Hand-over note: visit to the micro-robotics teaching lab

The lab builds its own bench rigs. It wants a miniature four-axis arm that hangs from a stand, made of two stacked coil-and-magnet modules, to teach open-loop control. Ten arms a year. They can spend about EUR 400 on each for parts and outside work.

**Motion**
- The tip must reach 6 mm sideways in every direction and trace a circle of 4 mm radius.
- On plain sine currents, without feedback, it should stay within 0.5 mm of that circle.
- Two cameras watch the tip. They need a round purple target, 6 to 8 mm wide. Allow another 0.1 g there for a sticker.

**Size**
- Moving part within a 20 mm square when it hangs straight. Thin wires may hang outside.
- No more than 50 mm below the mount.
- Whole arm no more than 20 g, because the stand is a light one.

**Fits to**
- Stand: two M3 screws 8 mm apart. The arm's centreline hangs 20 mm in front of them.
- Supply: four bipolar bench amplifiers, 6 V, with an adjustable current limit on each channel and 1.6 W for the whole arm. They end in two keyed ZHR-4 plugs, two channels to a plug.
- Students add their own test leads on a 2.54 mm grid.

**Duty**
- Indoors at 23 °C. Any pose within reach may be held for as long as a lesson lasts.
- One amplifier stuck at full output must do no damage.
- Students take the lower module off and refit it with nothing more than a soldering iron. It must go back only one way round.

The designer's answer:

## What the tip asks of the joints

Two modules of 20 mm put the pivots 10 and 30 mm below the mount, and the tip plate 10 mm under the lower pivots. With both modules leaning 10°, the tip moves 20 sin 10° + 10 sin 20° = 6.9 mm. The 4 mm circle needs about 5.8° on each axis. I design for ±10°.

I call the axes Z0 to Z3, from the top. The worst hold is all of them at 10°. I estimate the links that hang below the upper pivots at 2.5, 1.1 and 1.5 g, and they then stand 1.7, 3.4 and 5.8 mm off centre. That is 9.81 × (4.3 + 3.7 + 8.7) = 164 µNm, or 0.16 mNm on Z0. Every tenth of a gram counts.

## Two crossed axes round one magnet

| Layout | At the brief's limits | Verdict |
|---|---|---|
| Four single hinges, a magnet each | 10 mm from plate to pivot, plus 3.6 for half a magnet and the next plate: 4 × 13.6 = 54 mm | over 50 mm |
| Crossed axes, coils beside the magnet | half width 2.5 + 0.8 gap + 3.2 coil + 2.4 frame + 0.3 + 2.2 leg = 11.4 mm | 23 mm wide, over 20 |
| Crossed axes, coils above and below | 15 mm square, 20 mm a module | chosen |

A 5 mm magnet cube sits in a 10 mm centre frame where the axes cross. A forked frame pivots on it from above and another from below, turned 90°. Each fork carries a coil facing one pole of the cube, so one magnet serves two axes.

## Letting weight do the straightening

A spring in each joint would centre it, but 0.01 mNm per degree costs 0.1 mNm at 10°, over half of what a coil gives. Weight already straightens Z0 and Z1.

Each coil has a yoke of magnetically soft steel, which pulls the cube away from straight. Small magnets in the end plates pull it back. On Z0 and Z1 I leave part of the yoke's pull unbalanced, so that it helps the drives. Without that help, Z0 needs 0.16 for weight, 0.01 for friction and about 0.016 for the leads: 0.19 mNm against 0.175 available.

The lower module has little weight to centre it, so its coils stand 1.4 mm from the cube, against 0.8 mm above. That gives up torque for more magnetic centring.

| Axis | Estimated need, all at 10° | Continuous rating |
|---|---|---|
| Z0 | 56 mA, 0.15 mNm | 64 mA, 0.175 mNm |
| Z1 | 58 mA, 0.16 mNm | 64 mA, 0.175 mNm |
| Z2 | 37 mA, 0.08 mNm | 55 mA, 0.115 mNm |
| Z3 | 45 mA, 0.095 mNm | 55 mA, 0.115 mNm |

These rest on estimated torque constants of 2.7 and 2.1 mNm/A, which a first module must confirm.

## Friction decides the path error

Ordinary ball bearings are of magnetic steel, and the cube would pull on them. I use plain pins with 0.5 mm journals in greased blind holes. On Z3, friction is 0.1 × 0.36 N × 0.25 mm = 0.009 mNm. Against about 0.006 mNm per degree of centring, that leaves a dead band of 1.5° each way. Journals as thick as the 0.87 mm shank would make it 2.6°.

Ledges inside the legs stop the centre frame at 16°, before it or the cube can reach the bare winding.

## A stuck amplifier must not cook the frame

Straight across 6 V, a 58 ohm coil takes 0.62 W; it is rated for 0.3 W. A 22 ohm resistor in series holds it to 6 / 80 = 75 mA cold. Hot, it settles near 64 mA and 0.29 W.

Four channels at 75 mA would draw 1.8 W. Z2 and Z3 are therefore limited to 55 mA at the amplifiers: 6 × (2 × 75 + 2 × 55) mA = 1.56 W.

With every axis held at 10°, I estimate the hottest coil at about 81 °C. PLA frames would soften near 60 °C, so they are ABS.

## Hanging the arm and parting the modules

The lower module hangs by the end magnets of the two plates that meet, with an estimated 1.7 N against 0.04 N of weight. Screws would hold harder, but the students would need a screwdriver as well as the soldering iron. Two 1 mm dowels take shear and twist. Each face has one dowel and one hole, so the module fits only one way round.

Two cable ties strap the top frame to the ceiling plate, and need no holes in the print. The ceiling plate is ABS, about 5 g; in aluminium it would be 13 g and take the arm past 20 g.

## Pieces and how they are made

At ten arms a year, a EUR 2,000 mould would put EUR 200 on each of the first year's arms for a single piece. Nothing is moulded to order.

| Piece | Material | Process | What that asks of the shape |
|---|---|---|---|
| Four outer frames, two centre frames | ABS | filament printing, holes drilled in jigs | flat face down, 45° corbels under the ledges |
| Ceiling plate | ABS sheet | milling | recesses all from the underside |
| Yoke | DC01 steel, 1 mm | laser cutting, tumbling, blackening | flat, no burrs toward the enamel |
| Pivot pin | stainless steel 316 | turning | journal, shank and groove on one axis |
| Marker | purple acrylic | turning, drilling | hole from the flat |
| Pad board | FR4 | etching, drilling | pads at 2.54 mm |

Coils, magnets, dowels, ties, solder posts, sockets, resistors and M2 screws are bought. The cameras replace encoders.

## Eight wires that must not steer the arm

Each coil's own 0.07 mm wires run to solder posts on two boards beside the arm. The six that move hang in wide loops, formed with the arm straight. I estimate their drag at 0.016 mNm at most. The loops stand out nearly 50 mm from the centreline and can snag. A guard for them isn't in the model yet and has to be designed.

## Building order and service

1. Glue the yokes into the coils, and the magnets, dowels and coils into the outer frames.
2. Push each cube home in its centre frame.
3. Fit one fork and its two pins, then the other fork at 90°. Check that both axes swing before the glue sets.
4. Solder the posts, resistors and sockets to the boards. Glue a dowel into the ceiling plate, screw the boards to it and tie on the upper module.
5. Hang the lower module, glue on the marker, solder the leads and trim each zero at its amplifier.

To remove the lower module, unsolder its four leads and pull.

## Check against the brief

- **Reach 6 mm, circle 4 mm:** 6.9 mm by geometry. Torque to be tested; Z0 and Z1 have only about a tenth in reserve.
- **Within 0.5 mm of the circle:** missed. The dead bands leave up to about 0.8 mm on plain sines; dither or a friction term would reduce it, but those are no longer plain sines. Before the ten arms are released, the journals must come down to 0.25 mm, in a non-magnetic metal harder than 316, which would leave 0.8 mm × 0.25 / 0.5 = 0.4 mm. A first arm must hold the circle with them, and they must survive the sideways pull at the marker that parts the modules. The model still has the 0.5 mm journals in 316.
- **Target 6 to 8 mm, purple:** met, 7 mm.
- **Extra 0.1 g:** counted in the currents; to be tested.
- **Moving part within 20 mm square:** met, 15 mm.
- **50 mm below the mount:** met, 44.5 mm below the ceiling plate's underside and 49.5 mm below its top.
- **20 g:** met. The pieces add up to about 16 g.
- **Stand, plugs, 2.54 mm grid:** met, with M3 holes 8 mm apart and 20 mm behind the centreline, two four-pin ZH sockets, and pads at 2.54 mm. The ceiling plate covers the back of the grid's outer rows, so leads there can only be soldered from below.
- **6 V, 1.6 W:** met, 1.56 W, if the amplifiers also limit Z0 and Z1 to 75 mA. Coils 4 ohm under their 58 would otherwise take it to 1.61 W.
- **Long holds at 23 °C:** to be tested, magnets included: N35 is commonly rated to 80 °C, and the hottest coil beside them is put at 81 °C. If they get that hot, they need a higher temperature grade.
- **One stuck amplifier:** 0.33 W cold, falling to 0.29 W hot, against the coil's 0.3 W continuous; temperature to be tested. All four at their limits could bring a coil to about 97 °C, which must not last. Only the amplifiers' output switch ends it, so a timed cut-off there for this case must be settled before release.
- **Lower module off with a soldering iron, back one way round:** met: four soldered leads, no screws, and a dowel and a hole in each face.
- **EUR 400:** not costed; parts and outside work must be priced before release. Printed frames, stock magnets and the absence of encoders serve it.

Two more points stay open. About 1.7 N × 7.3 mm / 24.5 mm = 0.5 N sideways at the marker's lower end parts the modules, and the lower one drops onto its leads: it needs a firmer hold or a tether. And without the lower module's weight, the upper one leans on its stops; the lab must say whether it is to run alone.

design.py (build123d, millimetres) builds the pieces and their assembly, and ends with product, the parts list, where each made piece names the folder of its shop programs. Its other words: bodies: what moves as one, the first standing still; joins: how the copies of a body hold; joints: a tree, each at 0 in the pose drawn; flexible: thin and springy; stops: copies that meet at the end of a range; cables: drawn only; order: each copy with the way it comes from, and how far; show: about six seconds of the product at work; stands: false if it is held, hung or bolted down; mounted: what a wall, door or bench holds; in_place: wound, tied or threaded where it sits; yearly: how many are made in a year; spec: the ratings, loads, sizes and flows of such a product; drives: what moves each axis; tools: tool points with their payload.

FILE: design.py
"""Four-axis hanging arm of two stacked coil-magnet modules.

Each module is a universal joint: two forked outer frames, crossed at 90 degrees, pivot on a centre frame that
carries a cube magnet. Each outer frame carries a coil on a soft iron yoke, which tilts that frame's axis.
"""
import math

from build123d import *


# Outer frames
PLATE = 15
PLATE_T, PLATE_EDGE = 1.1, 0.2  # thickness, and the round of its inner edge
FIXED_PLATE_T, FIXED_PLATE_EDGE = 1.9, 0.4
FIXED_POCKET = 1.2  # depth of two pockets that lighten the thick plate from its hidden face
PLATE_CORNER = 0.5
SEAM = 0.2  # chamfer round the outer face; two of them make the seam between the modules
PIVOT = 10  # from the plate's outer face to the pivot axis
WEB_T = 4.5
WEB_CORNER = 0.3
FORK_W = 10.6  # clear between the legs
LEG_PAST = 1.5  # a leg's end beyond the pivot axis
SHOULDER = 0.8  # from the coil's middle to the root of the legs
WALL, SKIN, ROOF = 0.9, 0.4, 0.3  # round the web's hollows: two beads at the sides, three layers under and over
LEAD_IN = 0.3  # chamfer at the mouths of forks, seats and windows
PUSH_FIT = 0.2  # over both sides of a glued part in a printed seat

# Centre frame and main magnet
RING = 10
RING_T = 2.5
RING_CORNER = 0.3
CUBE = 5
CUBE_EDGE = 0.3
CUBE_WINDOW = CUBE + PUSH_FIT  # it prints small, and is then snug, so that the cube can neither shift nor cock
CLAW_W, CLAW_T, CLAW_REACH = 1.8, 0.4, 0.6  # the cube is pushed home against two claws, which set its height

# Stops: the centre frame's face lands on a ledge inside each leg, while cube and claws are still 0.25 clear of the winding
STOP_ANGLE = 16
STOP_W, STOP_REACH, STOP_T = 3.4, 0.8, 0.6
STOP_Z = PIVOT - RING_T / 2 / math.cos(math.radians(STOP_ANGLE)) - STOP_W / 2 * math.tan(math.radians(STOP_ANGLE))

# Pivot pins, non-magnetic. The magnets load an axis with 0.3 to 0.5 N, so it runs on thin journals, in blind holes that keep
# their PTFE grease, and the shoulders take the end thrust. A pin goes in with slow gel epoxy in the groove of its shank, until
# its shoulder meets a forked feeler on the centre frame. The dry land ahead of the groove keeps the glue from the bearing
PIN_D, PIN_SEAT, PIN_MOUTH = 0.87, 0.9, 1.2  # the shank, its hole in the leg, and that hole's countersink
END_SHAKE = 0.05  # the feeler: all the play along an axis
PIN_L = (PLATE - RING - END_SHAKE) / 2  # the shank ends flush with the leg
GROOVE_D, GROOVE_L, GROOVE_LAND = 0.7, 1.3, 0.4  # the glue's groove, and the land between it and the shank's end
JOURNAL_D, JOURNAL_L, JOURNAL_ROOT = 0.5, 1.5, 0.1
BEARING_D, BEARING_DEPTH, BEARING_MOUTH = 0.55, 1.7, 0.7  # in the centre frame
PIN_END = 0.05  # chamfer on the journal's end

# End magnets, flush in the plates, as (across the web, along it, thickness). Every magnet has north up. A yoke pulls its
# cube away from straight, and the magnets behind the yoke pull it back: on Z0 and Z3 one long end magnet, on Z1 and Z2
# the pair that holds the modules together (1.7 N) and the other module's cube. The arm's weight straightens Z0 and Z1,
# so there the yokes are left to take about a third of that load off the drives
END_MAGNET = (2, 3, 1)
LONG_END_MAGNET = (2.5, 5, 2)  # in the tip frame
BASE_END_MAGNET = (2.5, 5, 1.5)  # in the fixed frame
MAGNET_BED = 0.1  # of glue on the pocket's floor

# Dowels, ISO 2338, at the base and between the modules. Each of two mating faces has one dowel glued in and a hole for
# the other's, so they go together in one way only
DOWEL_D, DOWEL_L = 1, 4
BASE_DOWEL_Y, DOWEL_Y = 4, 3  # each side of the long end magnet, and of the others
DOWEL_HOLE, DOWEL_DEPTH, DOWEL_MOUTH = 1.05, 2.1, 1.5

# Coil; its ends stand a little out of the web. It lies on its seat's floor, which sets the air gap
COIL_W, COIL_H, COIL_L = 6.9, 3.2, 6
COIL_BUILD = 1.05  # depth of the winding
WIRE_D = 0.07
COIL_BEND = 0.05  # of the innermost turn
COIL_EDGE = 0.2
UPPER_GAP = 0.8  # the upper module lifts the arm, and needs the torque of a narrow gap
LOWER_GAP = 1.4  # the lower one has little weight to straighten it: a wide gap leaves it more spring and less friction
UPPER_COIL_Z, LOWER_COIL_Z = (PIVOT - CUBE / 2 - gap - COIL_H / 2 for gap in (UPPER_GAP, LOWER_GAP))  # from the plate's outer face
SEAT_W = COIL_W + PUSH_FIT
LIP_W, LIP_H = 2, 0.7  # behind the web, the coil's far end stops on a lip

# Yoke, with 0.05 of glue all round it in the coil
YOKE_W, YOKE_T, YOKE_L = 4.7, 1, 7.5
YOKE_CORNER = 0.3  # leads it into the coil
YOKE_HEAD_W = 5.3  # its head stops on the coil's far end
# An opening inside the coil takes two fifths off the yoke's weight, eases its pull on the pivots, and costs no torque
OPENING_L, OPENING_W, OPENING_CORNER = 5.3, 2.7, 0.5
OPENING_X = 0.2  # makes up for the head, so that the yoke pulls evenly

# Marker on the tip
MARKER_D = 7
MARKER_H = 4.5
MARKER_HOLE, MARKER_HOLE_DEPTH, DRILL_POINT = 3.5, 1.9, 118  # drilled from the flat, to spare the drives

# Cable ties, 2.5 x 100
TIE_W, TIE_T = 2.5, 1
TIE_HEAD_L, TIE_HEAD_W, TIE_HEAD_H = 5, 4.7, 3.6
TIE_X = 5.2
TIE_BULGE = 0.8  # the strap bows out round the edges that it pulls on
TIE_BEND, TIE_BOW = 2.7, 20  # its inner radii at the plate's edges and under the plate
TIE_Y = PLATE / 2 + TIE_BULGE  # the strap's inner face in its slots
TIE_SLOT_W = TIE_T + 1

# Pad boards; a board's origin is the middle pad of its inner column
BOARD_T = 1
BOARD_IN, BOARD_OUT, BOARD_W = 1.7, 12.6, 19  # edges toward the arm and away from it, and width
BOARD_CORNER = 1.5
BOARD_PLAY = 0.2  # all round a board
BOARD_X = PLATE / 2 + 2 * BOARD_PLAY + BOARD_IN
PAD_PITCH, PAD_COLUMNS, PAD_ROWS = 2.54, 3, 7
PAD_HOLE = 1
POSTS = [(column * PAD_PITCH, row * PAD_PITCH) for column, row in ((0, -1), (1, -1), (1, 0), (1, 1))]
POST_D, POST_H, POST_EDGE = 1.8, 3, 0.15
POST_CUP_D, POST_CUP_DEPTH = 1, 1.2
POST_TAIL_D, POST_TAIL_L = 0.8, 1.8
SCREW_X, SCREW_Y = 9.6, 6.8
SCREW_HOLE = 2.2
BALLAST_OHMS, BALLAST_X, BALLAST_Y = 22, 7.3, 2.35  # a 1206 resistor in series with each coil
COIL_OHMS, VOLTS = 58, 6

# Drive sockets: JST ZH B4B-ZR, which takes the keyed ZHR-4 plug of the bench amplifiers
SOCKET_X = 9.6
SOCKET_L, SOCKET_W, SOCKET_H = 7.5, 3.5, 4.5
SOCKET_BACK = 1.3  # from the pins to the back wall
SOCKET_WALL, SOCKET_FLOOR = 0.45, 1
SOCKET_KEY_W, SOCKET_KEY_SPAN = 0.7, 4.5
SOCKET_PITCH, SOCKET_PINS = 1.5, 4
SOCKET_PIN_D, SOCKET_PIN_UP, SOCKET_TAIL = 0.5, 3.6, 2.7
SOCKET_HOLE = 0.7

# Board screws: ISO 7045 M2 x 5, in tapped holes of the ceiling plate
SCREW_D, SCREW_PITCH, SCREW_L = 2, 0.4, 5
SCREW_HEAD_D, SCREW_HEAD_H = 4, 1.6

# Ceiling plate
CEILING_Z = 4 * PIVOT + MARKER_H  # its underside
CEILING_W, CEILING_D, CEILING_T = 2 * (BOARD_X + BOARD_OUT), 25, 5
CEILING_CORNER = 2
TONGUE_W, TONGUE_END = 18, 25  # the tongue goes onto the bench stand
STAND_HOLE, STAND_PITCH, STAND_Y = 3.4, 8, 20  # for two M3 screws of the stand
RECESS_X, RECESS_W = BOARD_X - BOARD_IN - BOARD_PLAY, BOARD_W + 2 * BOARD_PLAY  # a board lies flush in it
RECESS_CORNER = BOARD_CORNER + BOARD_PLAY
NOTCH_X, NOTCH_W = 8.2, 8.4  # room for the posts' soldered tails and a socket
CORNERS = ((1, 1), (-1, 1), (-1, -1), (1, -1))
TIE_SLOTS = [(i * TIE_X, j * (TIE_Y + TIE_SLOT_W / 2)) for i, j in CORNERS]
BOARD_HOLES = [(i * (BOARD_X + SCREW_X), j * SCREW_Y) for i, j in CORNERS]
BASE_DOWEL_HOLES, DOWEL_HOLES = ([(0, -y), (0, y)] for y in (BASE_DOWEL_Y, DOWEL_Y))
STAND_HOLES = [(i * STAND_PITCH / 2, -STAND_Y) for i in (-1, 1)]

POSE = {"Z0": 0, "Z1": 0, "Z2": -2, "Z3": -9}
SWING = 10
CIRCLE_SWING = 5.7  # on all four axes, this takes the tip round a circle of radius 3.97


def outer_frame(coil_z, magnet, dowels, plate_t=PLATE_T, plate_edge=PLATE_EDGE):
    """A plate on z = 0 with a web across it that rises into two legs; the pivot axis runs along y."""
    floor, shoulder = coil_z - COIL_H / 2, coil_z + SHOULDER
    pocket_w, pocket_l, pocket_depth = magnet[0] + PUSH_FIT, magnet[1] + PUSH_FIT, magnet[2] + MAGNET_BED
    with BuildPart() as frame:
        with BuildSketch():
            RectangleRounded(PLATE, PLATE, PLATE_CORNER)
        extrude(amount=plate_t)
        fillet(frame.edges().group_by(Axis.Z)[-1], plate_edge)
        chamfer(frame.edges().group_by(Axis.Z)[0], SEAM)
        with BuildSketch(Plane.XY.offset(plate_t / 2)):
            RectangleRounded(WEB_T, PLATE, WEB_CORNER)
        extrude(amount=PIVOT + LEG_PAST - plate_t / 2)
        with BuildSketch(Plane.YZ) as fork:  # the fork, and under it the coil's seat
            with Locations((0, shoulder)):
                Rectangle(FORK_W, PIVOT, align=(Align.CENTER, Align.MIN))
            with Locations((0, floor)):
                Rectangle(SEAT_W, PIVOT, align=(Align.CENTER, Align.MIN))
            fillet(fork.vertices().group_by(Axis.Y)[0], COIL_BUILD + COIL_BEND)
        extrude(amount=PLATE, both=True, mode=Mode.SUBTRACT)
        across = frame.edges().filter_by(Axis.X)
        leg_tips = across.group_by(Axis.Z)[-1].sort_by_distance((0, 0, PIVOT))[:2]
        seat_mouth = across.filter_by_position(Axis.Z, shoulder - 0.01, shoulder + 0.01).sort_by_distance((0, 0, shoulder))[:2]
        chamfer(leg_tips + seat_mouth, LEAD_IN)
        with BuildSketch(Plane.YZ):  # the stops, on 45 degree corbels
            leg, tip = FORK_W / 2, FORK_W / 2 - STOP_REACH
            Polygon((leg, STOP_Z), (tip, STOP_Z), (tip, STOP_Z - STOP_T), (leg, STOP_Z - STOP_T - STOP_REACH), align=None)
            mirror(about=Plane.YZ)
        extrude(amount=STOP_W / 2, both=True)
        with BuildSketch(Plane.XZ):  # the lip for the coil's end, on its pedestal
            with Locations((-COIL_L / 2 - WALL, plate_t)):
                Rectangle(COIL_L / 2 + WALL - WEB_T / 2, floor - plate_t, align=Align.MIN)
                Rectangle(WALL, floor + LIP_H - plate_t, align=Align.MIN)
        extrude(amount=LIP_W / 2, both=True)
        with BuildSketch():  # the end magnet's pocket
            Rectangle(pocket_w, pocket_l)
        extrude(amount=pocket_depth, mode=Mode.SUBTRACT)
        chamfer(frame.faces().sort_by(Axis.Z)[0].inner_wires()[0].edges(), LEAD_IN)
        for x, y in dowels:
            with Locations(Plane((x, y, 0), z_dir=(0, 0, -1))):
                CounterSinkHole(DOWEL_HOLE / 2, DOWEL_MOUTH / 2, depth=DOWEL_DEPTH, counter_sink_angle=90)
        with Locations(*[Plane((0, side * PLATE / 2, PIVOT), z_dir=(0, side, 0)) for side in (-1, 1)]):
            CounterSinkHole(PIN_SEAT / 2, PIN_MOUTH / 2, depth=PLATE / 2, counter_sink_angle=90)
    return frame.part


def hollow_frame(coil_z, magnet, dowels):
    """A frame that moves: its web is hollow under each leg, to spare the drives."""
    with BuildPart() as frame:
        add(outer_frame(coil_z, magnet, dowels))
        with BuildSketch(Plane.YZ):
            with Locations((PLATE / 2 - WALL, SKIN)):
                Rectangle((PLATE - SEAT_W) / 2 - 2 * WALL, coil_z + SHOULDER - SKIN - ROOF, align=(Align.MAX, Align.MIN))
            mirror(about=Plane.YZ)
        extrude(amount=WEB_T / 2 - WALL, both=True, mode=Mode.SUBTRACT)
    return frame.part


def make_fixed_frame():
    """Z0's frame, under the ceiling plate; it has the printer's sparse infill where the others are hollow."""
    with BuildPart() as frame:
        add(outer_frame(UPPER_COIL_Z, BASE_END_MAGNET, BASE_DOWEL_HOLES, FIXED_PLATE_T, FIXED_PLATE_EDGE))
        with BuildSketch():
            with PolarLocations(WEB_T / 2 + WALL / 2, 2):
                RectangleRounded((PLATE - WEB_T) / 2 - 2 * WALL, PLATE - 3 * WALL, PLATE_CORNER, align=(Align.MIN, Align.CENTER))
        extrude(amount=FIXED_POCKET, mode=Mode.SUBTRACT)
    return frame.part


def make_moving_frame():
    """Z1's frame."""
    return hollow_frame(UPPER_COIL_Z, END_MAGNET, DOWEL_HOLES)


def make_coupling_frame():
    """Z2's frame, by which the lower module hangs."""
    return hollow_frame(LOWER_COIL_Z, END_MAGNET, DOWEL_HOLES)


def make_tip_frame():
    """Z3's frame, which carries the marker."""
    return hollow_frame(LOWER_COIL_Z, LONG_END_MAGNET, [])


def make_centre_frame():
    """The cube goes in from -z. The claws lie on the axis of the frame that they face, so they don't swing toward its coil."""
    with BuildPart() as frame:
        with BuildSketch():
            RectangleRounded(RING, RING, RING_CORNER)
            Rectangle(CUBE_WINDOW, CUBE_WINDOW, mode=Mode.SUBTRACT)
        extrude(amount=RING_T / 2, both=True)
        chamfer(frame.faces().sort_by(Axis.Z)[0].inner_wires()[0].edges(), LEAD_IN)
        with BuildSketch(Plane.YZ):
            with Locations((CUBE_WINDOW / 2 + WALL, CUBE / 2 + CLAW_T)):
                Rectangle(WALL, CUBE / 2 + CLAW_T, align=Align.MAX)
                Rectangle(WALL + CLAW_REACH, CLAW_T, align=Align.MAX)
            mirror(about=Plane.YZ)
        extrude(amount=CLAW_W / 2, both=True)
        with Locations(*[Plane(Vector(way) * RING / 2, z_dir=way) for way in ((1, 0, 0), (0, 1, 0), (-1, 0, 0), (0, -1, 0))]):
            CounterSinkHole(BEARING_D / 2, BEARING_MOUTH / 2, depth=BEARING_DEPTH, counter_sink_angle=90)
    return frame.part


def make_main_magnet():
    with BuildPart() as magnet:
        Box(CUBE, CUBE, CUBE)
        fillet(magnet.edges(), CUBE_EDGE)
    return magnet.part


def block_magnet(across, along, thickness):
    with BuildPart() as magnet:
        with BuildSketch():
            Rectangle(across, along)
        extrude(amount=thickness)
    return magnet.part


def make_end_magnet():
    return block_magnet(*END_MAGNET)


def make_long_end_magnet():
    return block_magnet(*LONG_END_MAGNET)


def make_base_end_magnet():
    return block_magnet(*BASE_END_MAGNET)


def make_coil():
    """820 turns of 0.07 mm self-bonding wire, wound about x without a bobbin."""
    with BuildPart() as coil:
        with BuildSketch(Plane.YZ):
            RectangleRounded(COIL_W, COIL_H, COIL_BUILD + COIL_BEND)
            RectangleRounded(COIL_W - 2 * COIL_BUILD, COIL_H - 2 * COIL_BUILD, COIL_BEND, mode=Mode.SUBTRACT)
        extrude(amount=COIL_L / 2, both=True)
        fillet([edge for end in coil.faces().filter_by(Plane.YZ) for edge in end.outer_wire().edges()], COIL_EDGE)
    return coil.part


def make_yoke():
    with BuildPart() as yoke:
        with BuildSketch() as outline:
            Rectangle(YOKE_L, YOKE_W)
            with Locations((-YOKE_L / 2, 0)):
                Rectangle((YOKE_L - COIL_L) / 2, YOKE_HEAD_W, align=(Align.MIN, Align.CENTER))
            head, _, nose = outline.vertices().group_by(Axis.X)
            fillet(head + nose, YOKE_CORNER)
            with Locations((OPENING_X, 0)):
                RectangleRounded(OPENING_L, OPENING_W, OPENING_CORNER, mode=Mode.SUBTRACT)
        extrude(amount=YOKE_T)
    return yoke.part


def make_pivot_pin():
    """Its shoulder lies on z = 0, with the journal above it and the shank below."""
    with BuildPart() as pin:
        with BuildSketch():
            Circle(PIN_D / 2)
        extrude(amount=-PIN_L)
        with BuildSketch():
            Circle(JOURNAL_D / 2)
        extrude(amount=JOURNAL_L)
        _, shoulder, tip = pin.edges().filter_by(GeomType.CIRCLE).group_by(Axis.Z)
        chamfer(tip, PIN_END)
        fillet(shoulder.sort_by(SortBy.RADIUS)[0], JOURNAL_ROOT)
        with BuildSketch(Plane.XY.offset(GROOVE_LAND - PIN_L)):
            Circle(PIN_D)
            Circle(GROOVE_D / 2, mode=Mode.SUBTRACT)
        extrude(amount=GROOVE_L, mode=Mode.SUBTRACT)
    return pin.part


def make_dowel():
    with BuildPart() as dowel:
        with BuildSketch():
            Circle(DOWEL_D / 2)
        extrude(amount=DOWEL_L)
        chamfer(dowel.edges().filter_by(GeomType.CIRCLE), DOWEL_D / 10)
    return dowel.part


def make_marker():
    """A ball with a flat on z = 0, which the tracking cameras follow."""
    with BuildPart() as marker:
        with BuildSketch(Plane.XZ):
            with Locations((0, MARKER_H - MARKER_D / 2)):
                Circle(MARKER_D / 2)
            Rectangle(MARKER_D, MARKER_D, align=Align.MIN, mode=Mode.INTERSECT)
            cone = MARKER_HOLE / 2 / math.tan(math.radians(DRILL_POINT / 2))
            Polygon((0, 0), (MARKER_HOLE / 2, 0), (MARKER_HOLE / 2, MARKER_HOLE_DEPTH), (0, MARKER_HOLE_DEPTH + cone), align=None, mode=Mode.SUBTRACT)
        revolve(axis=Axis.Z)
    return marker.part


def make_cable_tie():
    """Drawn closed round the fixed frame's plate and the ceiling plate; z = 0 is the face between the two."""
    arm = TIE_BEND - FIXED_PLATE_EDGE
    bend_z = FIXED_PLATE_EDGE - FIXED_PLATE_T + math.sqrt(arm ** 2 - (arm - TIE_BULGE) ** 2)  # the bend lies on the plate's round edge
    bow = math.asin((TIE_Y - TIE_BEND) / (TIE_BOW - TIE_BEND))
    low = bend_z - TIE_BEND - (TIE_BOW - TIE_BEND) * (1 - math.cos(bow))
    with BuildPart() as tie:
        with BuildSketch(Plane.YZ):
            for out, mode in ((TIE_T, Mode.ADD), (0, Mode.SUBTRACT)):  # the strap's outer face, then its inner one
                with BuildLine():
                    under = JernArc((0, low - out), (1, 0), TIE_BOW + out, math.degrees(bow))
                    bend = JernArc(under @ 1, under % 1, TIE_BEND + out, 90 - math.degrees(bow))
                    side = Line(bend @ 1, (TIE_Y + out, CEILING_T))
                    over = JernArc(side @ 1, (0, 1), TIE_BULGE + out, 90)
                    Line(over @ 1, (0, CEILING_T + TIE_BULGE + out))
                    mirror(about=Plane.YZ)
                make_face(mode=mode)
        extrude(amount=TIE_W / 2, both=True)
        with BuildSketch(Plane((0, TIE_Y + TIE_T / 2, CEILING_T))):  # the ratchet head
            RectangleRounded(TIE_HEAD_W, TIE_HEAD_L, TIE_T)
        extrude(amount=TIE_HEAD_H)
        with BuildSketch(Plane((0, TIE_Y + TIE_T / 2, CEILING_T + TIE_HEAD_H))):  # its slot, round the tail that is cut flush
            Rectangle(TIE_W + TIE_T / 2, 2 * TIE_T)
            Rectangle(TIE_W, TIE_T, mode=Mode.SUBTRACT)
        extrude(amount=-TIE_T, mode=Mode.SUBTRACT)
    return tie.part


def make_ceiling_plate():
    with BuildPart() as plate:
        with BuildSketch() as outline:
            Rectangle(CEILING_W, CEILING_D)
            Rectangle(TONGUE_W, TONGUE_END, align=(Align.CENTER, Align.MAX))
            with PolarLocations(NOTCH_X, 2):
                Rectangle(CEILING_W, NOTCH_W, align=(Align.MIN, Align.CENTER), mode=Mode.SUBTRACT)
            fillet(outline.vertices(), CEILING_CORNER)
            with Locations(*TIE_SLOTS):
                SlotCenterToCenter(TIE_W, TIE_SLOT_W, mode=Mode.SUBTRACT)
            with Locations(*BOARD_HOLES):  # tapped
                Circle(SCREW_D / 2, mode=Mode.SUBTRACT)
            with Locations(*STAND_HOLES):
                Circle(STAND_HOLE / 2, mode=Mode.SUBTRACT)
        extrude(amount=CEILING_T)
        with BuildSketch():
            with PolarLocations(RECESS_X, 2):
                RectangleRounded(CEILING_W, RECESS_W, RECESS_CORNER, align=(Align.MIN, Align.CENTER))
        extrude(amount=BOARD_T, mode=Mode.SUBTRACT)
        with Locations(*[Plane((x, y, 0), z_dir=(0, 0, -1)) for x, y in BASE_DOWEL_HOLES]):
            CounterSinkHole(DOWEL_HOLE / 2, DOWEL_MOUTH / 2, depth=DOWEL_DEPTH, counter_sink_angle=90)
    return plate.part


def make_pad_board():
    with BuildPart() as board:
        with BuildSketch():
            with Locations((-BOARD_IN, 0)):
                RectangleRounded(BOARD_IN + BOARD_OUT, BOARD_W, BOARD_CORNER, align=(Align.MIN, Align.CENTER))
            with GridLocations(PAD_PITCH, PAD_PITCH, PAD_COLUMNS, PAD_ROWS, align=(Align.MIN, Align.CENTER)):
                Circle(PAD_HOLE / 2, mode=Mode.SUBTRACT)
            with Locations((SOCKET_X, 0)), GridLocations(0, SOCKET_PITCH, 1, SOCKET_PINS):
                Circle(SOCKET_HOLE / 2, mode=Mode.SUBTRACT)
            with Locations((SCREW_X, 0)), GridLocations(0, 2 * SCREW_Y, 1, 2):
                Circle(SCREW_HOLE / 2, mode=Mode.SUBTRACT)
        extrude(amount=BOARD_T)
    return board.part


def make_solder_post():
    """A turned pin with a solder cup; its shoulder lies on z = 0 and its tail points up through the board."""
    with BuildPart() as post:
        with BuildSketch():
            Circle(POST_D / 2)
        extrude(amount=-POST_H)
        with BuildSketch():
            Circle(POST_TAIL_D / 2)
        extrude(amount=POST_TAIL_L)
        rims = post.edges().filter_by(GeomType.CIRCLE).sort_by(Axis.Z)
        chamfer([rims[0], rims[-1]], POST_EDGE)
        with BuildSketch(Plane.XY.offset(-POST_H)):
            Circle(POST_CUP_D / 2)
        extrude(amount=POST_CUP_DEPTH, mode=Mode.SUBTRACT)
    return post.part


def make_drive_socket():
    with BuildPart() as socket:
        with BuildSketch(Plane((SOCKET_W / 2 - SOCKET_BACK, 0, 0))):
            Rectangle(SOCKET_W, SOCKET_L)
        extrude(amount=SOCKET_H)
        with BuildSketch(Plane((SOCKET_W / 2 - SOCKET_BACK, 0, SOCKET_FLOOR))):
            Rectangle(SOCKET_W - 2 * SOCKET_WALL, SOCKET_L - 2 * SOCKET_WALL)
            with Locations((SOCKET_W / 2, 0)), GridLocations(0, SOCKET_KEY_SPAN, 1, 2):  # slots for the plug's keys
                Rectangle(SOCKET_W / 2, SOCKET_KEY_W)
        extrude(amount=SOCKET_H, mode=Mode.SUBTRACT)
        with BuildSketch(Plane.XY.offset(-SOCKET_TAIL)):
            with GridLocations(0, SOCKET_PITCH, 1, SOCKET_PINS):
                Circle(SOCKET_PIN_D / 2)
        extrude(amount=SOCKET_TAIL + SOCKET_PIN_UP)
    return socket.part


def make_board_screw():
    with BuildPart() as screw:
        with BuildSketch():
            Circle(SCREW_HEAD_D / 2)
        extrude(amount=SCREW_HEAD_H)
        fillet(screw.edges().sort_by(Axis.Z)[-1], SCREW_HEAD_H / 2)
        with BuildSketch():
            Circle(SCREW_D / 2)
        extrude(amount=-SCREW_L)
        chamfer(screw.edges().sort_by(Axis.Z)[0], SCREW_D / 8)
        with BuildSketch(Plane.XY.offset(SCREW_HEAD_H)):  # cross recess
            Rectangle(SCREW_D, SCREW_D / 4)
            Rectangle(SCREW_D / 4, SCREW_D)
        extrude(amount=-SCREW_D / 2, mode=Mode.SUBTRACT)
    return screw.part


# The chain from the ceiling down. Each link's place has its origin at a pivot centre.
BASE = Pos(0, 0, CEILING_Z - PIVOT)
UPPER_CENTRE = BASE * Rot(0, POSE["Z0"], 0)
MIDDLE = UPPER_CENTRE * Rot(POSE["Z1"], 0, 0)
LOWER_CENTRE = MIDDLE * Pos(0, 0, -2 * PIVOT) * Rot(POSE["Z2"], 0, 0)
TIP = LOWER_CENTRE * Rot(0, POSE["Z3"], 0)

PLATE_BELOW = Pos(0, 0, -PIVOT)
FLIP = Rot(180, 0, 0)
QUARTER = Rot(0, 0, -90)
FRAMES = [BASE * FLIP * PLATE_BELOW, MIDDLE * QUARTER * PLATE_BELOW, MIDDLE * QUARTER * PLATE_BELOW * FLIP, TIP * PLATE_BELOW]
COILS = [place * Pos(0, 0, z) for place, z in zip(FRAMES, (UPPER_COIL_Z, UPPER_COIL_Z, LOWER_COIL_Z, LOWER_COIL_Z))]
CENTRES = [UPPER_CENTRE, LOWER_CENTRE * FLIP]
PINS = [place * Rot(0, 0, turn) * Pos(0, (RING + END_SHAKE) / 2, PIVOT) * Rot(90, 0, 0) for place in FRAMES for turn in (0, 180)]
DOWELS = [face * Pos(0, y, DOWEL_DEPTH - DOWEL_L) for y, faces in ((BASE_DOWEL_Y, (Pos(0, 0, CEILING_Z), FRAMES[0])), (DOWEL_Y, FRAMES[1:3])) for face in faces]
BOARDS = [Rot(0, 0, turn) * Pos(BOARD_X, 0, CEILING_Z) for turn in (0, 180)]
POST_PLACES = [board * Pos(x, y, 0) for board in BOARDS for x, y in POSTS]
SCREWS = [board * Pos(SCREW_X, side * SCREW_Y, 0) for board in BOARDS for side in (-1, 1)]

if __name__ == "__main__":
    centre_frame, main_magnet, end_magnet = make_centre_frame(), make_main_magnet(), make_end_magnet()
    coil, yoke, pivot_pin, dowel = make_coil(), make_yoke(), make_pivot_pin(), make_dowel()
    cable_tie, pad_board, solder_post, drive_socket = make_cable_tie(), make_pad_board(), make_solder_post(), make_drive_socket()
    board_screw = make_board_screw()
    assembly = Compound(children=[
        Pos(0, 0, CEILING_Z) * make_ceiling_plate(),  # Ceiling plate-1
        FRAMES[0] * make_fixed_frame(),  # Fixed frame-1
        FRAMES[1] * make_moving_frame(),  # Moving frame-1
        FRAMES[2] * make_coupling_frame(),  # Coupling frame-1
        FRAMES[3] * make_tip_frame(),  # Tip frame-1
        *[place * centre_frame for place in CENTRES],  # Centre frame
        *[place * main_magnet for place in CENTRES],  # Main magnet
        *[place * pivot_pin for place in PINS],  # Pivot pin
        *[place * end_magnet for place in FRAMES[1:3]],  # End magnet
        FRAMES[0] * make_base_end_magnet(),  # Base end magnet-1
        FRAMES[3] * make_long_end_magnet(),  # Long end magnet-1
        *[place * dowel for place in DOWELS],  # Dowel
        *[place * coil for place in COILS],  # Coil
        *[place * Pos(0, 0, -YOKE_T / 2) * yoke for place in COILS],  # Yoke
        FRAMES[3] * FLIP * make_marker(),  # Marker-1
        *[Pos(side * TIE_X, 0, CEILING_Z) * cable_tie for side in (1, -1)],  # Cable tie
        *[place * pad_board for place in BOARDS],  # Pad board
        *[place * solder_post for place in POST_PLACES],  # Solder post
        *[place * Pos(SOCKET_X, 0, BOARD_T) * drive_socket for place in BOARDS],  # Drive socket
        *[place * FLIP * board_screw for place in SCREWS],  # Board screw
    ])


def point(place, x=0, y=0, z=0):
    return [round(v, 3) for v in (place * Pos(x, y, z)).position]


def way(place, x=0, y=0, z=0):
    return [round(v, 5) for v in (place * Pos(x, y, z)).position - place.position]


def copies(name, *numbers):
    return [f"{name}-{n}" for n in numbers]


OUTER = ["Fixed frame-1", "Moving frame-1", "Coupling frame-1", "Tip frame-1"]
END_MAGNETS = ["Base end magnet-1", "End magnet-1", "End magnet-2", "Long end magnet-1"]
DOWEL_IN = dict(zip(["Ceiling plate-1", *OUTER], copies("Dowel", 1, 2, 3, 4)))
UP, DOWN = [0, 0, 1], [0, 0, -1]


def pins(n):
    return copies("Pivot pin", 2 * n - 1, 2 * n)


def stator(n):
    """Outer frame n with its magnet, coil, yoke and pins."""
    return [OUTER[n - 1], END_MAGNETS[n - 1], f"Coil-{n}", f"Yoke-{n}", *pins(n)]


def rotor(n):
    """Centre frame n with its magnet."""
    return [f"Centre frame-{n}", f"Main magnet-{n}"]


def stator_steps(n):
    place, frame = FRAMES[n - 1], OUTER[n - 1]
    in_face = [END_MAGNETS[n - 1], DOWEL_IN[frame]] if frame in DOWEL_IN else [END_MAGNETS[n - 1]]
    return [
        {"group": f"cored coil {n}", "steps": [{"put": [f"Coil-{n}"]}, {"put": [f"Yoke-{n}"], "from": way(place, x=-1), "travel": 8}]},
        {"group": f"stator {n}", "steps": [
            {"put": [frame]},
            {"put": in_face, "from": way(place, z=-1), "travel": 4},
            {"put": [f"@cored coil {n}"], "from": way(place, z=1), "travel": 12}]}]


def fork_steps(n):
    """Stator n goes over the centre frame, and its two pins are pushed home and glued from outside."""
    return [{"put": [f"@stator {n}"], "from": way(FRAMES[n - 1], z=-1), "travel": 8},
            *[{"put": [pin], "from": way(place, z=-1), "travel": 6} for pin, place in zip(pins(n), PINS[2 * n - 2:])]]


def module_steps(n):
    upper, lower = 2 * n - 1, 2 * n
    return [*stator_steps(upper), *stator_steps(lower), {"group": f"module {n}", "steps": [
        {"put": [f"Centre frame-{n}"]},
        {"put": [f"Main magnet-{n}"], "from": way(CENTRES[n - 1], z=-1), "travel": 6},
        *fork_steps(upper), *fork_steps(lower)]}]


def board_steps(n):
    return [
        {"group": f"pads {n}", "steps": [
            {"put": [f"Pad board-{n}"]},
            {"put": copies("Solder post", *range(4 * n - 3, 4 * n + 1)), "from": DOWN, "travel": 5},
            {"put": [f"Drive socket-{n}"], "from": UP, "travel": 5}]}]


def hinge(name, on, moves, place, **axis):
    return {"name": name, "type": "hinge", "on": on, "moves": moves, "at": point(place), "axis": way(place, **axis),
            "range": [-SWING - POSE[name], SWING - POSE[name]]}


def tilt(about_y, about_x, seconds, steady=False):
    angles = {"Z0": about_y, "Z1": about_x, "Z2": about_x, "Z3": about_y}
    return {"move": {name: round(angle - POSE[name], 1) for name, angle in angles.items()}, "seconds": seconds, "steady": steady}


LINKS = {"base": BASE, "middle": MIDDLE, "tip": TIP}
UPPER_FACING, LOWER_FACING = PIVOT - UPPER_COIL_Z, PIVOT - LOWER_COIL_Z  # from a pivot to its coil's middle
TURNS_Y = COIL_W / 2 - COIL_BUILD / 2  # middle of the winding at a coil's narrow side


def lead(post, link, start, heading, *loop):
    """A coil's own wire, from its end face through a slack loop up into a post's cup. Points are from their link's pivot."""
    stations = [(link, point(LINKS[link], *start)), *[(body, point(LINKS[body], *at)) for body, *at in loop],
                *[("base", point(POST_PLACES[post - 1], z=z - POST_H)) for z in (-POST_CUP_DEPTH, POST_CUP_DEPTH)]]
    chords = [(Vector(after) - Vector(before)).normalized() for (_, before), (_, after) in zip(stations, stations[2:])]
    headings = [way(LINKS[link], *heading), *[[round(v, 3) for v in chord] for chord in chords], UP]
    return {"d": WIRE_D, "finish": "copper", "through": [[body, at, to] for (body, at), to in zip(stations, headings)]}


product = {
    "name": "Stacked coil-magnet arm",
    "yearly": 10,
    "pieces": {
        "Ceiling plate": {"folder": "ceiling_plate", "material": "ABS", "finish": "#e6e3df plastic"},
        "Fixed frame": {"folder": "fixed_frame", "material": "ABS", "finish": "#efeacb plastic"},
        "Moving frame": {"folder": "moving_frame", "material": "ABS", "finish": "#efeacb plastic"},
        "Coupling frame": {"folder": "coupling_frame", "material": "ABS", "finish": "#efeacb plastic"},
        "Tip frame": {"folder": "tip_frame", "material": "ABS", "finish": "#efeacb plastic"},
        "Centre frame": {"folder": "centre_frame", "material": "ABS", "finish": "#d4d4d8 plastic"},
        "Yoke": {"folder": "yoke", "material": "steel DC01", "finish": "blackened steel"},
        "Pivot pin": {"folder": "pivot_pin", "material": "stainless steel 316", "finish": "stainless steel"},
        "Marker": {"folder": "marker", "material": "acrylic", "finish": "#55219e plastic"},
        "Pad board": {"folder": "pad_board", "material": "FR4", "finish": "black plastic"},
        "Main magnet": {"bought": "neodymium cube magnet N35, 5 x 5 x 5, nickel plated", "material": "neodymium", "finish": "nickel", "grams": 0.93},
        "End magnet": {"bought": "neodymium block magnet N35, 3 x 2 x 1, nickel plated", "material": "neodymium", "finish": "nickel", "grams": 0.045},
        "Long end magnet": {"bought": "neodymium block magnet N35, 5 x 2.5 x 2, nickel plated", "material": "neodymium", "finish": "nickel", "grams": 0.19},
        "Base end magnet": {"bought": "neodymium block magnet N35, 5 x 2.5 x 1.5, nickel plated", "material": "neodymium", "finish": "nickel", "grams": 0.14},
        "Coil": {"bought": "self-bonded voice coil 6.9 x 3.2 x 6, 820 turns, 58 ohm, class 155, 0.3 W continuous", "material": "copper", "finish": "copper", "grams": 0.41},
        "Dowel": {"bought": "ISO2338 1x4", "material": "stainless steel 316"},
        "Cable tie": {"bought": "cable tie 2.5 x 100, nylon, 80 N", "material": "pa66", "finish": "black plastic", "grams": 0.2, "flexible": True},
        "Solder post": {"bought": "solder cup terminal pin 1.8 x 3, gold plated, 3 A", "material": "brass", "finish": "gold", "grams": 0.06},
        "Drive socket": {"bought": "JST ZH connector B4B-ZR, 4 pins, 50 V 1 A", "material": "pa66", "finish": "white plastic", "grams": 0.13},
        "Board screw": {"bought": "ISO7045 M2x5", "material": "stainless steel 304"},
    },
    "bodies": {
        "base": ["Ceiling plate-1", *stator(1), *copies("Dowel", 1, 2)],
        "upper centre": rotor(1),
        "middle": stator(2) + stator(3) + copies("Dowel", 3, 4),
        "lower centre": rotor(2),
        "tip": stator(4) + ["Marker-1"],
    },
    "joins": [
        *[[magnet, frame, "glue"] for magnet, frame in zip(END_MAGNETS, OUTER)],
        *[[f"Coil-{n}", OUTER[n - 1], "glue"] for n in (1, 2, 3, 4)],
        *[[f"Yoke-{n}", f"Coil-{n}", "glue"] for n in (1, 2, 3, 4)],
        *[[f"Main magnet-{n}", f"Centre frame-{n}", "glue"] for n in (1, 2)],
        *[[pin, OUTER[n - 1], "glue"] for n in (1, 2, 3, 4) for pin in pins(n)],
        *[[dowel, holder, "glue"] for holder, dowel in DOWEL_IN.items()],
        ["End magnet-1", "End magnet-2", "magnet"],
        ["Marker-1", "Tip frame-1", "glue"],
        *[[tie, held, "tie"] for tie in copies("Cable tie", 1, 2) for held in ("Fixed frame-1", "Ceiling plate-1")],
        *[[f"Solder post-{n + 1}", f"Pad board-{n // len(POSTS) + 1}", "solder"] for n in range(len(POST_PLACES))],
        *[[f"Drive socket-{n}", f"Pad board-{n}", "solder"] for n in (1, 2)],
    ],
    # Weight and magnets pull the stacked arm straight: 0.010, 0.012, 0.006 and 0.006 mNm a degree on Z0 to Z3, by weight
    # on Z0 and Z1 and mostly by magnets on Z2 and Z3. Friction leaves each 1 to 1.5 degrees off. With the lower module taken
    # off, Z0 and Z1 lean on their stops. They are listed as plain hinges
    "joints": [
        hinge("Z0", "base", "upper centre", UPPER_CENTRE, y=1),
        hinge("Z1", "upper centre", "middle", UPPER_CENTRE, x=1),
        hinge("Z2", "middle", "lower centre", LOWER_CENTRE, x=1),
        hinge("Z3", "lower centre", "tip", LOWER_CENTRE, y=1),
    ],
    "stops": [{"joint": joint, "at": side * STOP_ANGLE - POSE[joint], "between": [f"Centre frame-{k // 2 + 1}", OUTER[k]]}
              for k, joint in enumerate(POSE) for side in (-1, 1)],
    # Z0 and Z1 give 2.7 mNm/A at the end of their range, which takes up to 58 mA to hold. The supply and the ballast let 75 mA
    # through a cold coil and 64 mA through a hot one. Z2 and Z3 give 2.1 mNm/A, need 45 mA and are limited to 55 mA.
    # In a room at 23 C any pose within the range may be held, and one coil may stay at full output, but not all four
    "drives": [{"joint": joint, "by": by, "rated": rated, "peak": peak, "speed": 200, "brake": False} for joint, by, rated, peak in (
        ("Z0", ["Coil-1", "Main magnet-1"], 0.000175, 0.0002), ("Z1", ["Main magnet-1", "Coil-2"], 0.000175, 0.0002),
        ("Z2", ["Coil-3", "Main magnet-2"], 0.000115, 0.000115), ("Z3", ["Main magnet-2", "Coil-4"], 0.000115, 0.000115))],
    "tools": [{"on": "Marker-1", "at": point(FRAMES[3], z=-MARKER_H), "payload_kg": 0.0001}],
    "order": [
        *module_steps(1), *module_steps(2), *board_steps(1), *board_steps(2),
        {"put": ["Ceiling plate-1"]},
        {"put": ["Dowel-1"], "from": DOWN, "travel": 4},
        {"put": ["@pads 1"], "from": DOWN, "travel": 8},
        {"put": ["@pads 2"], "from": DOWN, "travel": 8},
        {"put": copies("Board screw", 1, 2, 3, 4), "from": DOWN, "travel": 9},
        {"put": ["@module 1"], "from": DOWN, "travel": 8},
        {"put": copies("Cable tie", 1, 2), "in_place": "threaded"},
        {"put": ["@module 2"], "from": way(MIDDLE, z=-1), "travel": 8},
        {"put": ["Marker-1"], "from": way(TIP, z=-1), "travel": 4},
    ],
    # Supply: no rail on the arm. Four bipolar bench amplifiers, each 6 V, plug into the two sockets. They set the current, so a
    # warm coil keeps its angle, and their offsets trim each axis's zero. Their output switch is the stop circuit. Each coil
    # has a 22 ohm ballast on its board. There is no brake, encoder, sensor or fan.
    #   Z0  Coil-1  75 mA at most  leads 1, 2  Solder post-5, -6  R1  Drive socket-2 pins 1, 2
    #   Z1  Coil-2  75 mA at most  leads 3, 4  Solder post-7, -8  R2  Drive socket-2 pins 3, 4
    #   Z2  Coil-3  55 mA at most  leads 5, 6  Solder post-1, -2  R1  Drive socket-1 pins 1, 2
    #   Z3  Coil-4  55 mA at most  leads 7, 8  Solder post-3, -4  R2  Drive socket-1 pins 3, 4
    # Each lead is held by a dot of glue at its coil and by the solder in its post, and hangs free between them. The loops
    # are formed with the arm hanging straight, and so wide that the wire doesn't yield and the drives hardly feel it.
    # The points of its loop are given to the nearest link
    "cables": [
        lead(5, "base", (-COIL_L / 2, TURNS_Y, UPPER_FACING - 0.5), (-1, 0, 0), ("base", -7, 3.2, 3.6)),
        lead(6, "base", (-COIL_L / 2, TURNS_Y, UPPER_FACING), (-1, 0, 0), ("base", -8.5, 4, 3.3)),
        lead(7, "middle", (-TURNS_Y, -COIL_L / 2, -UPPER_FACING - 0.5), (0, -1, 0),
             ("middle", -5.5, -5, -4.8), ("middle", -14, -10, -7), ("middle", -26, -15, -7), ("base", -27, -11, 0), ("base", -15, -2, 2)),
        lead(8, "middle", (TURNS_Y, -COIL_L / 2, -UPPER_FACING + 0.5), (0, -1, 0),
             ("middle", 2, -4.3, -5), ("middle", -1, -4.5, -5.2), ("middle", -5.5, -5.5, -4),
             ("middle", -12, -12, -4), ("middle", -20, -19, -4), ("base", -21, -15, 2), ("base", -14, -5, 3)),
        lead(1, "middle", (TURNS_Y, COIL_L / 2, LOWER_FACING - 2 * PIVOT + 0.3), (0, 1, 0),
             ("middle", 7, 7, -15.3), ("middle", 17, 13, -17), ("middle", 27, 17, -14), ("base", 24, 11, -6), ("base", 11.5, 0.5, 1.5)),
        lead(2, "middle", (TURNS_Y, COIL_L / 2, LOWER_FACING - 2 * PIVOT - 0.3), (0, 1, 0),
             ("middle", 7, 7, -16.3), ("middle", 18, 12, -20), ("middle", 30, 15, -16), ("base", 27, 9, -5), ("base", 13, 0, 2)),
        lead(3, "tip", (COIL_L / 2, TURNS_Y, -LOWER_FACING + 0.5), (1, 0, 0),
             ("tip", 7.5, 7, -4.3), ("middle", 21, 19, -23), ("middle", 34, 31, -17), ("base", 28, 23, -6), ("base", 11, 2, 0.5)),
        lead(4, "tip", (COIL_L / 2, TURNS_Y, -LOWER_FACING - 0.5), (1, 0, 0),
             ("tip", 7.5, 7, -5.6), ("middle", 19, 21, -25), ("middle", 31, 35, -18), ("base", 26, 27, -6), ("base", 11.5, 4.5, 1)),
    ],
    "show": [
        tilt(SWING, 0, 0.6), tilt(-SWING, 0, 0.7), tilt(0, SWING, 0.6), tilt(0, -SWING, 0.7), tilt(CIRCLE_SWING, 0, 0.4),
        *[tilt(CIRCLE_SWING * math.cos(math.radians(a)), CIRCLE_SWING * math.sin(math.radians(a)), 0.2, True) for a in range(30, 361, 30)],
        tilt(0, 0, 0.6),
    ],
    "spec": {"grams": 16, "volts": VOLTS, "watts": 1.6},
    "stands": False,
    "mounted": ["Ceiling plate-1"],
}
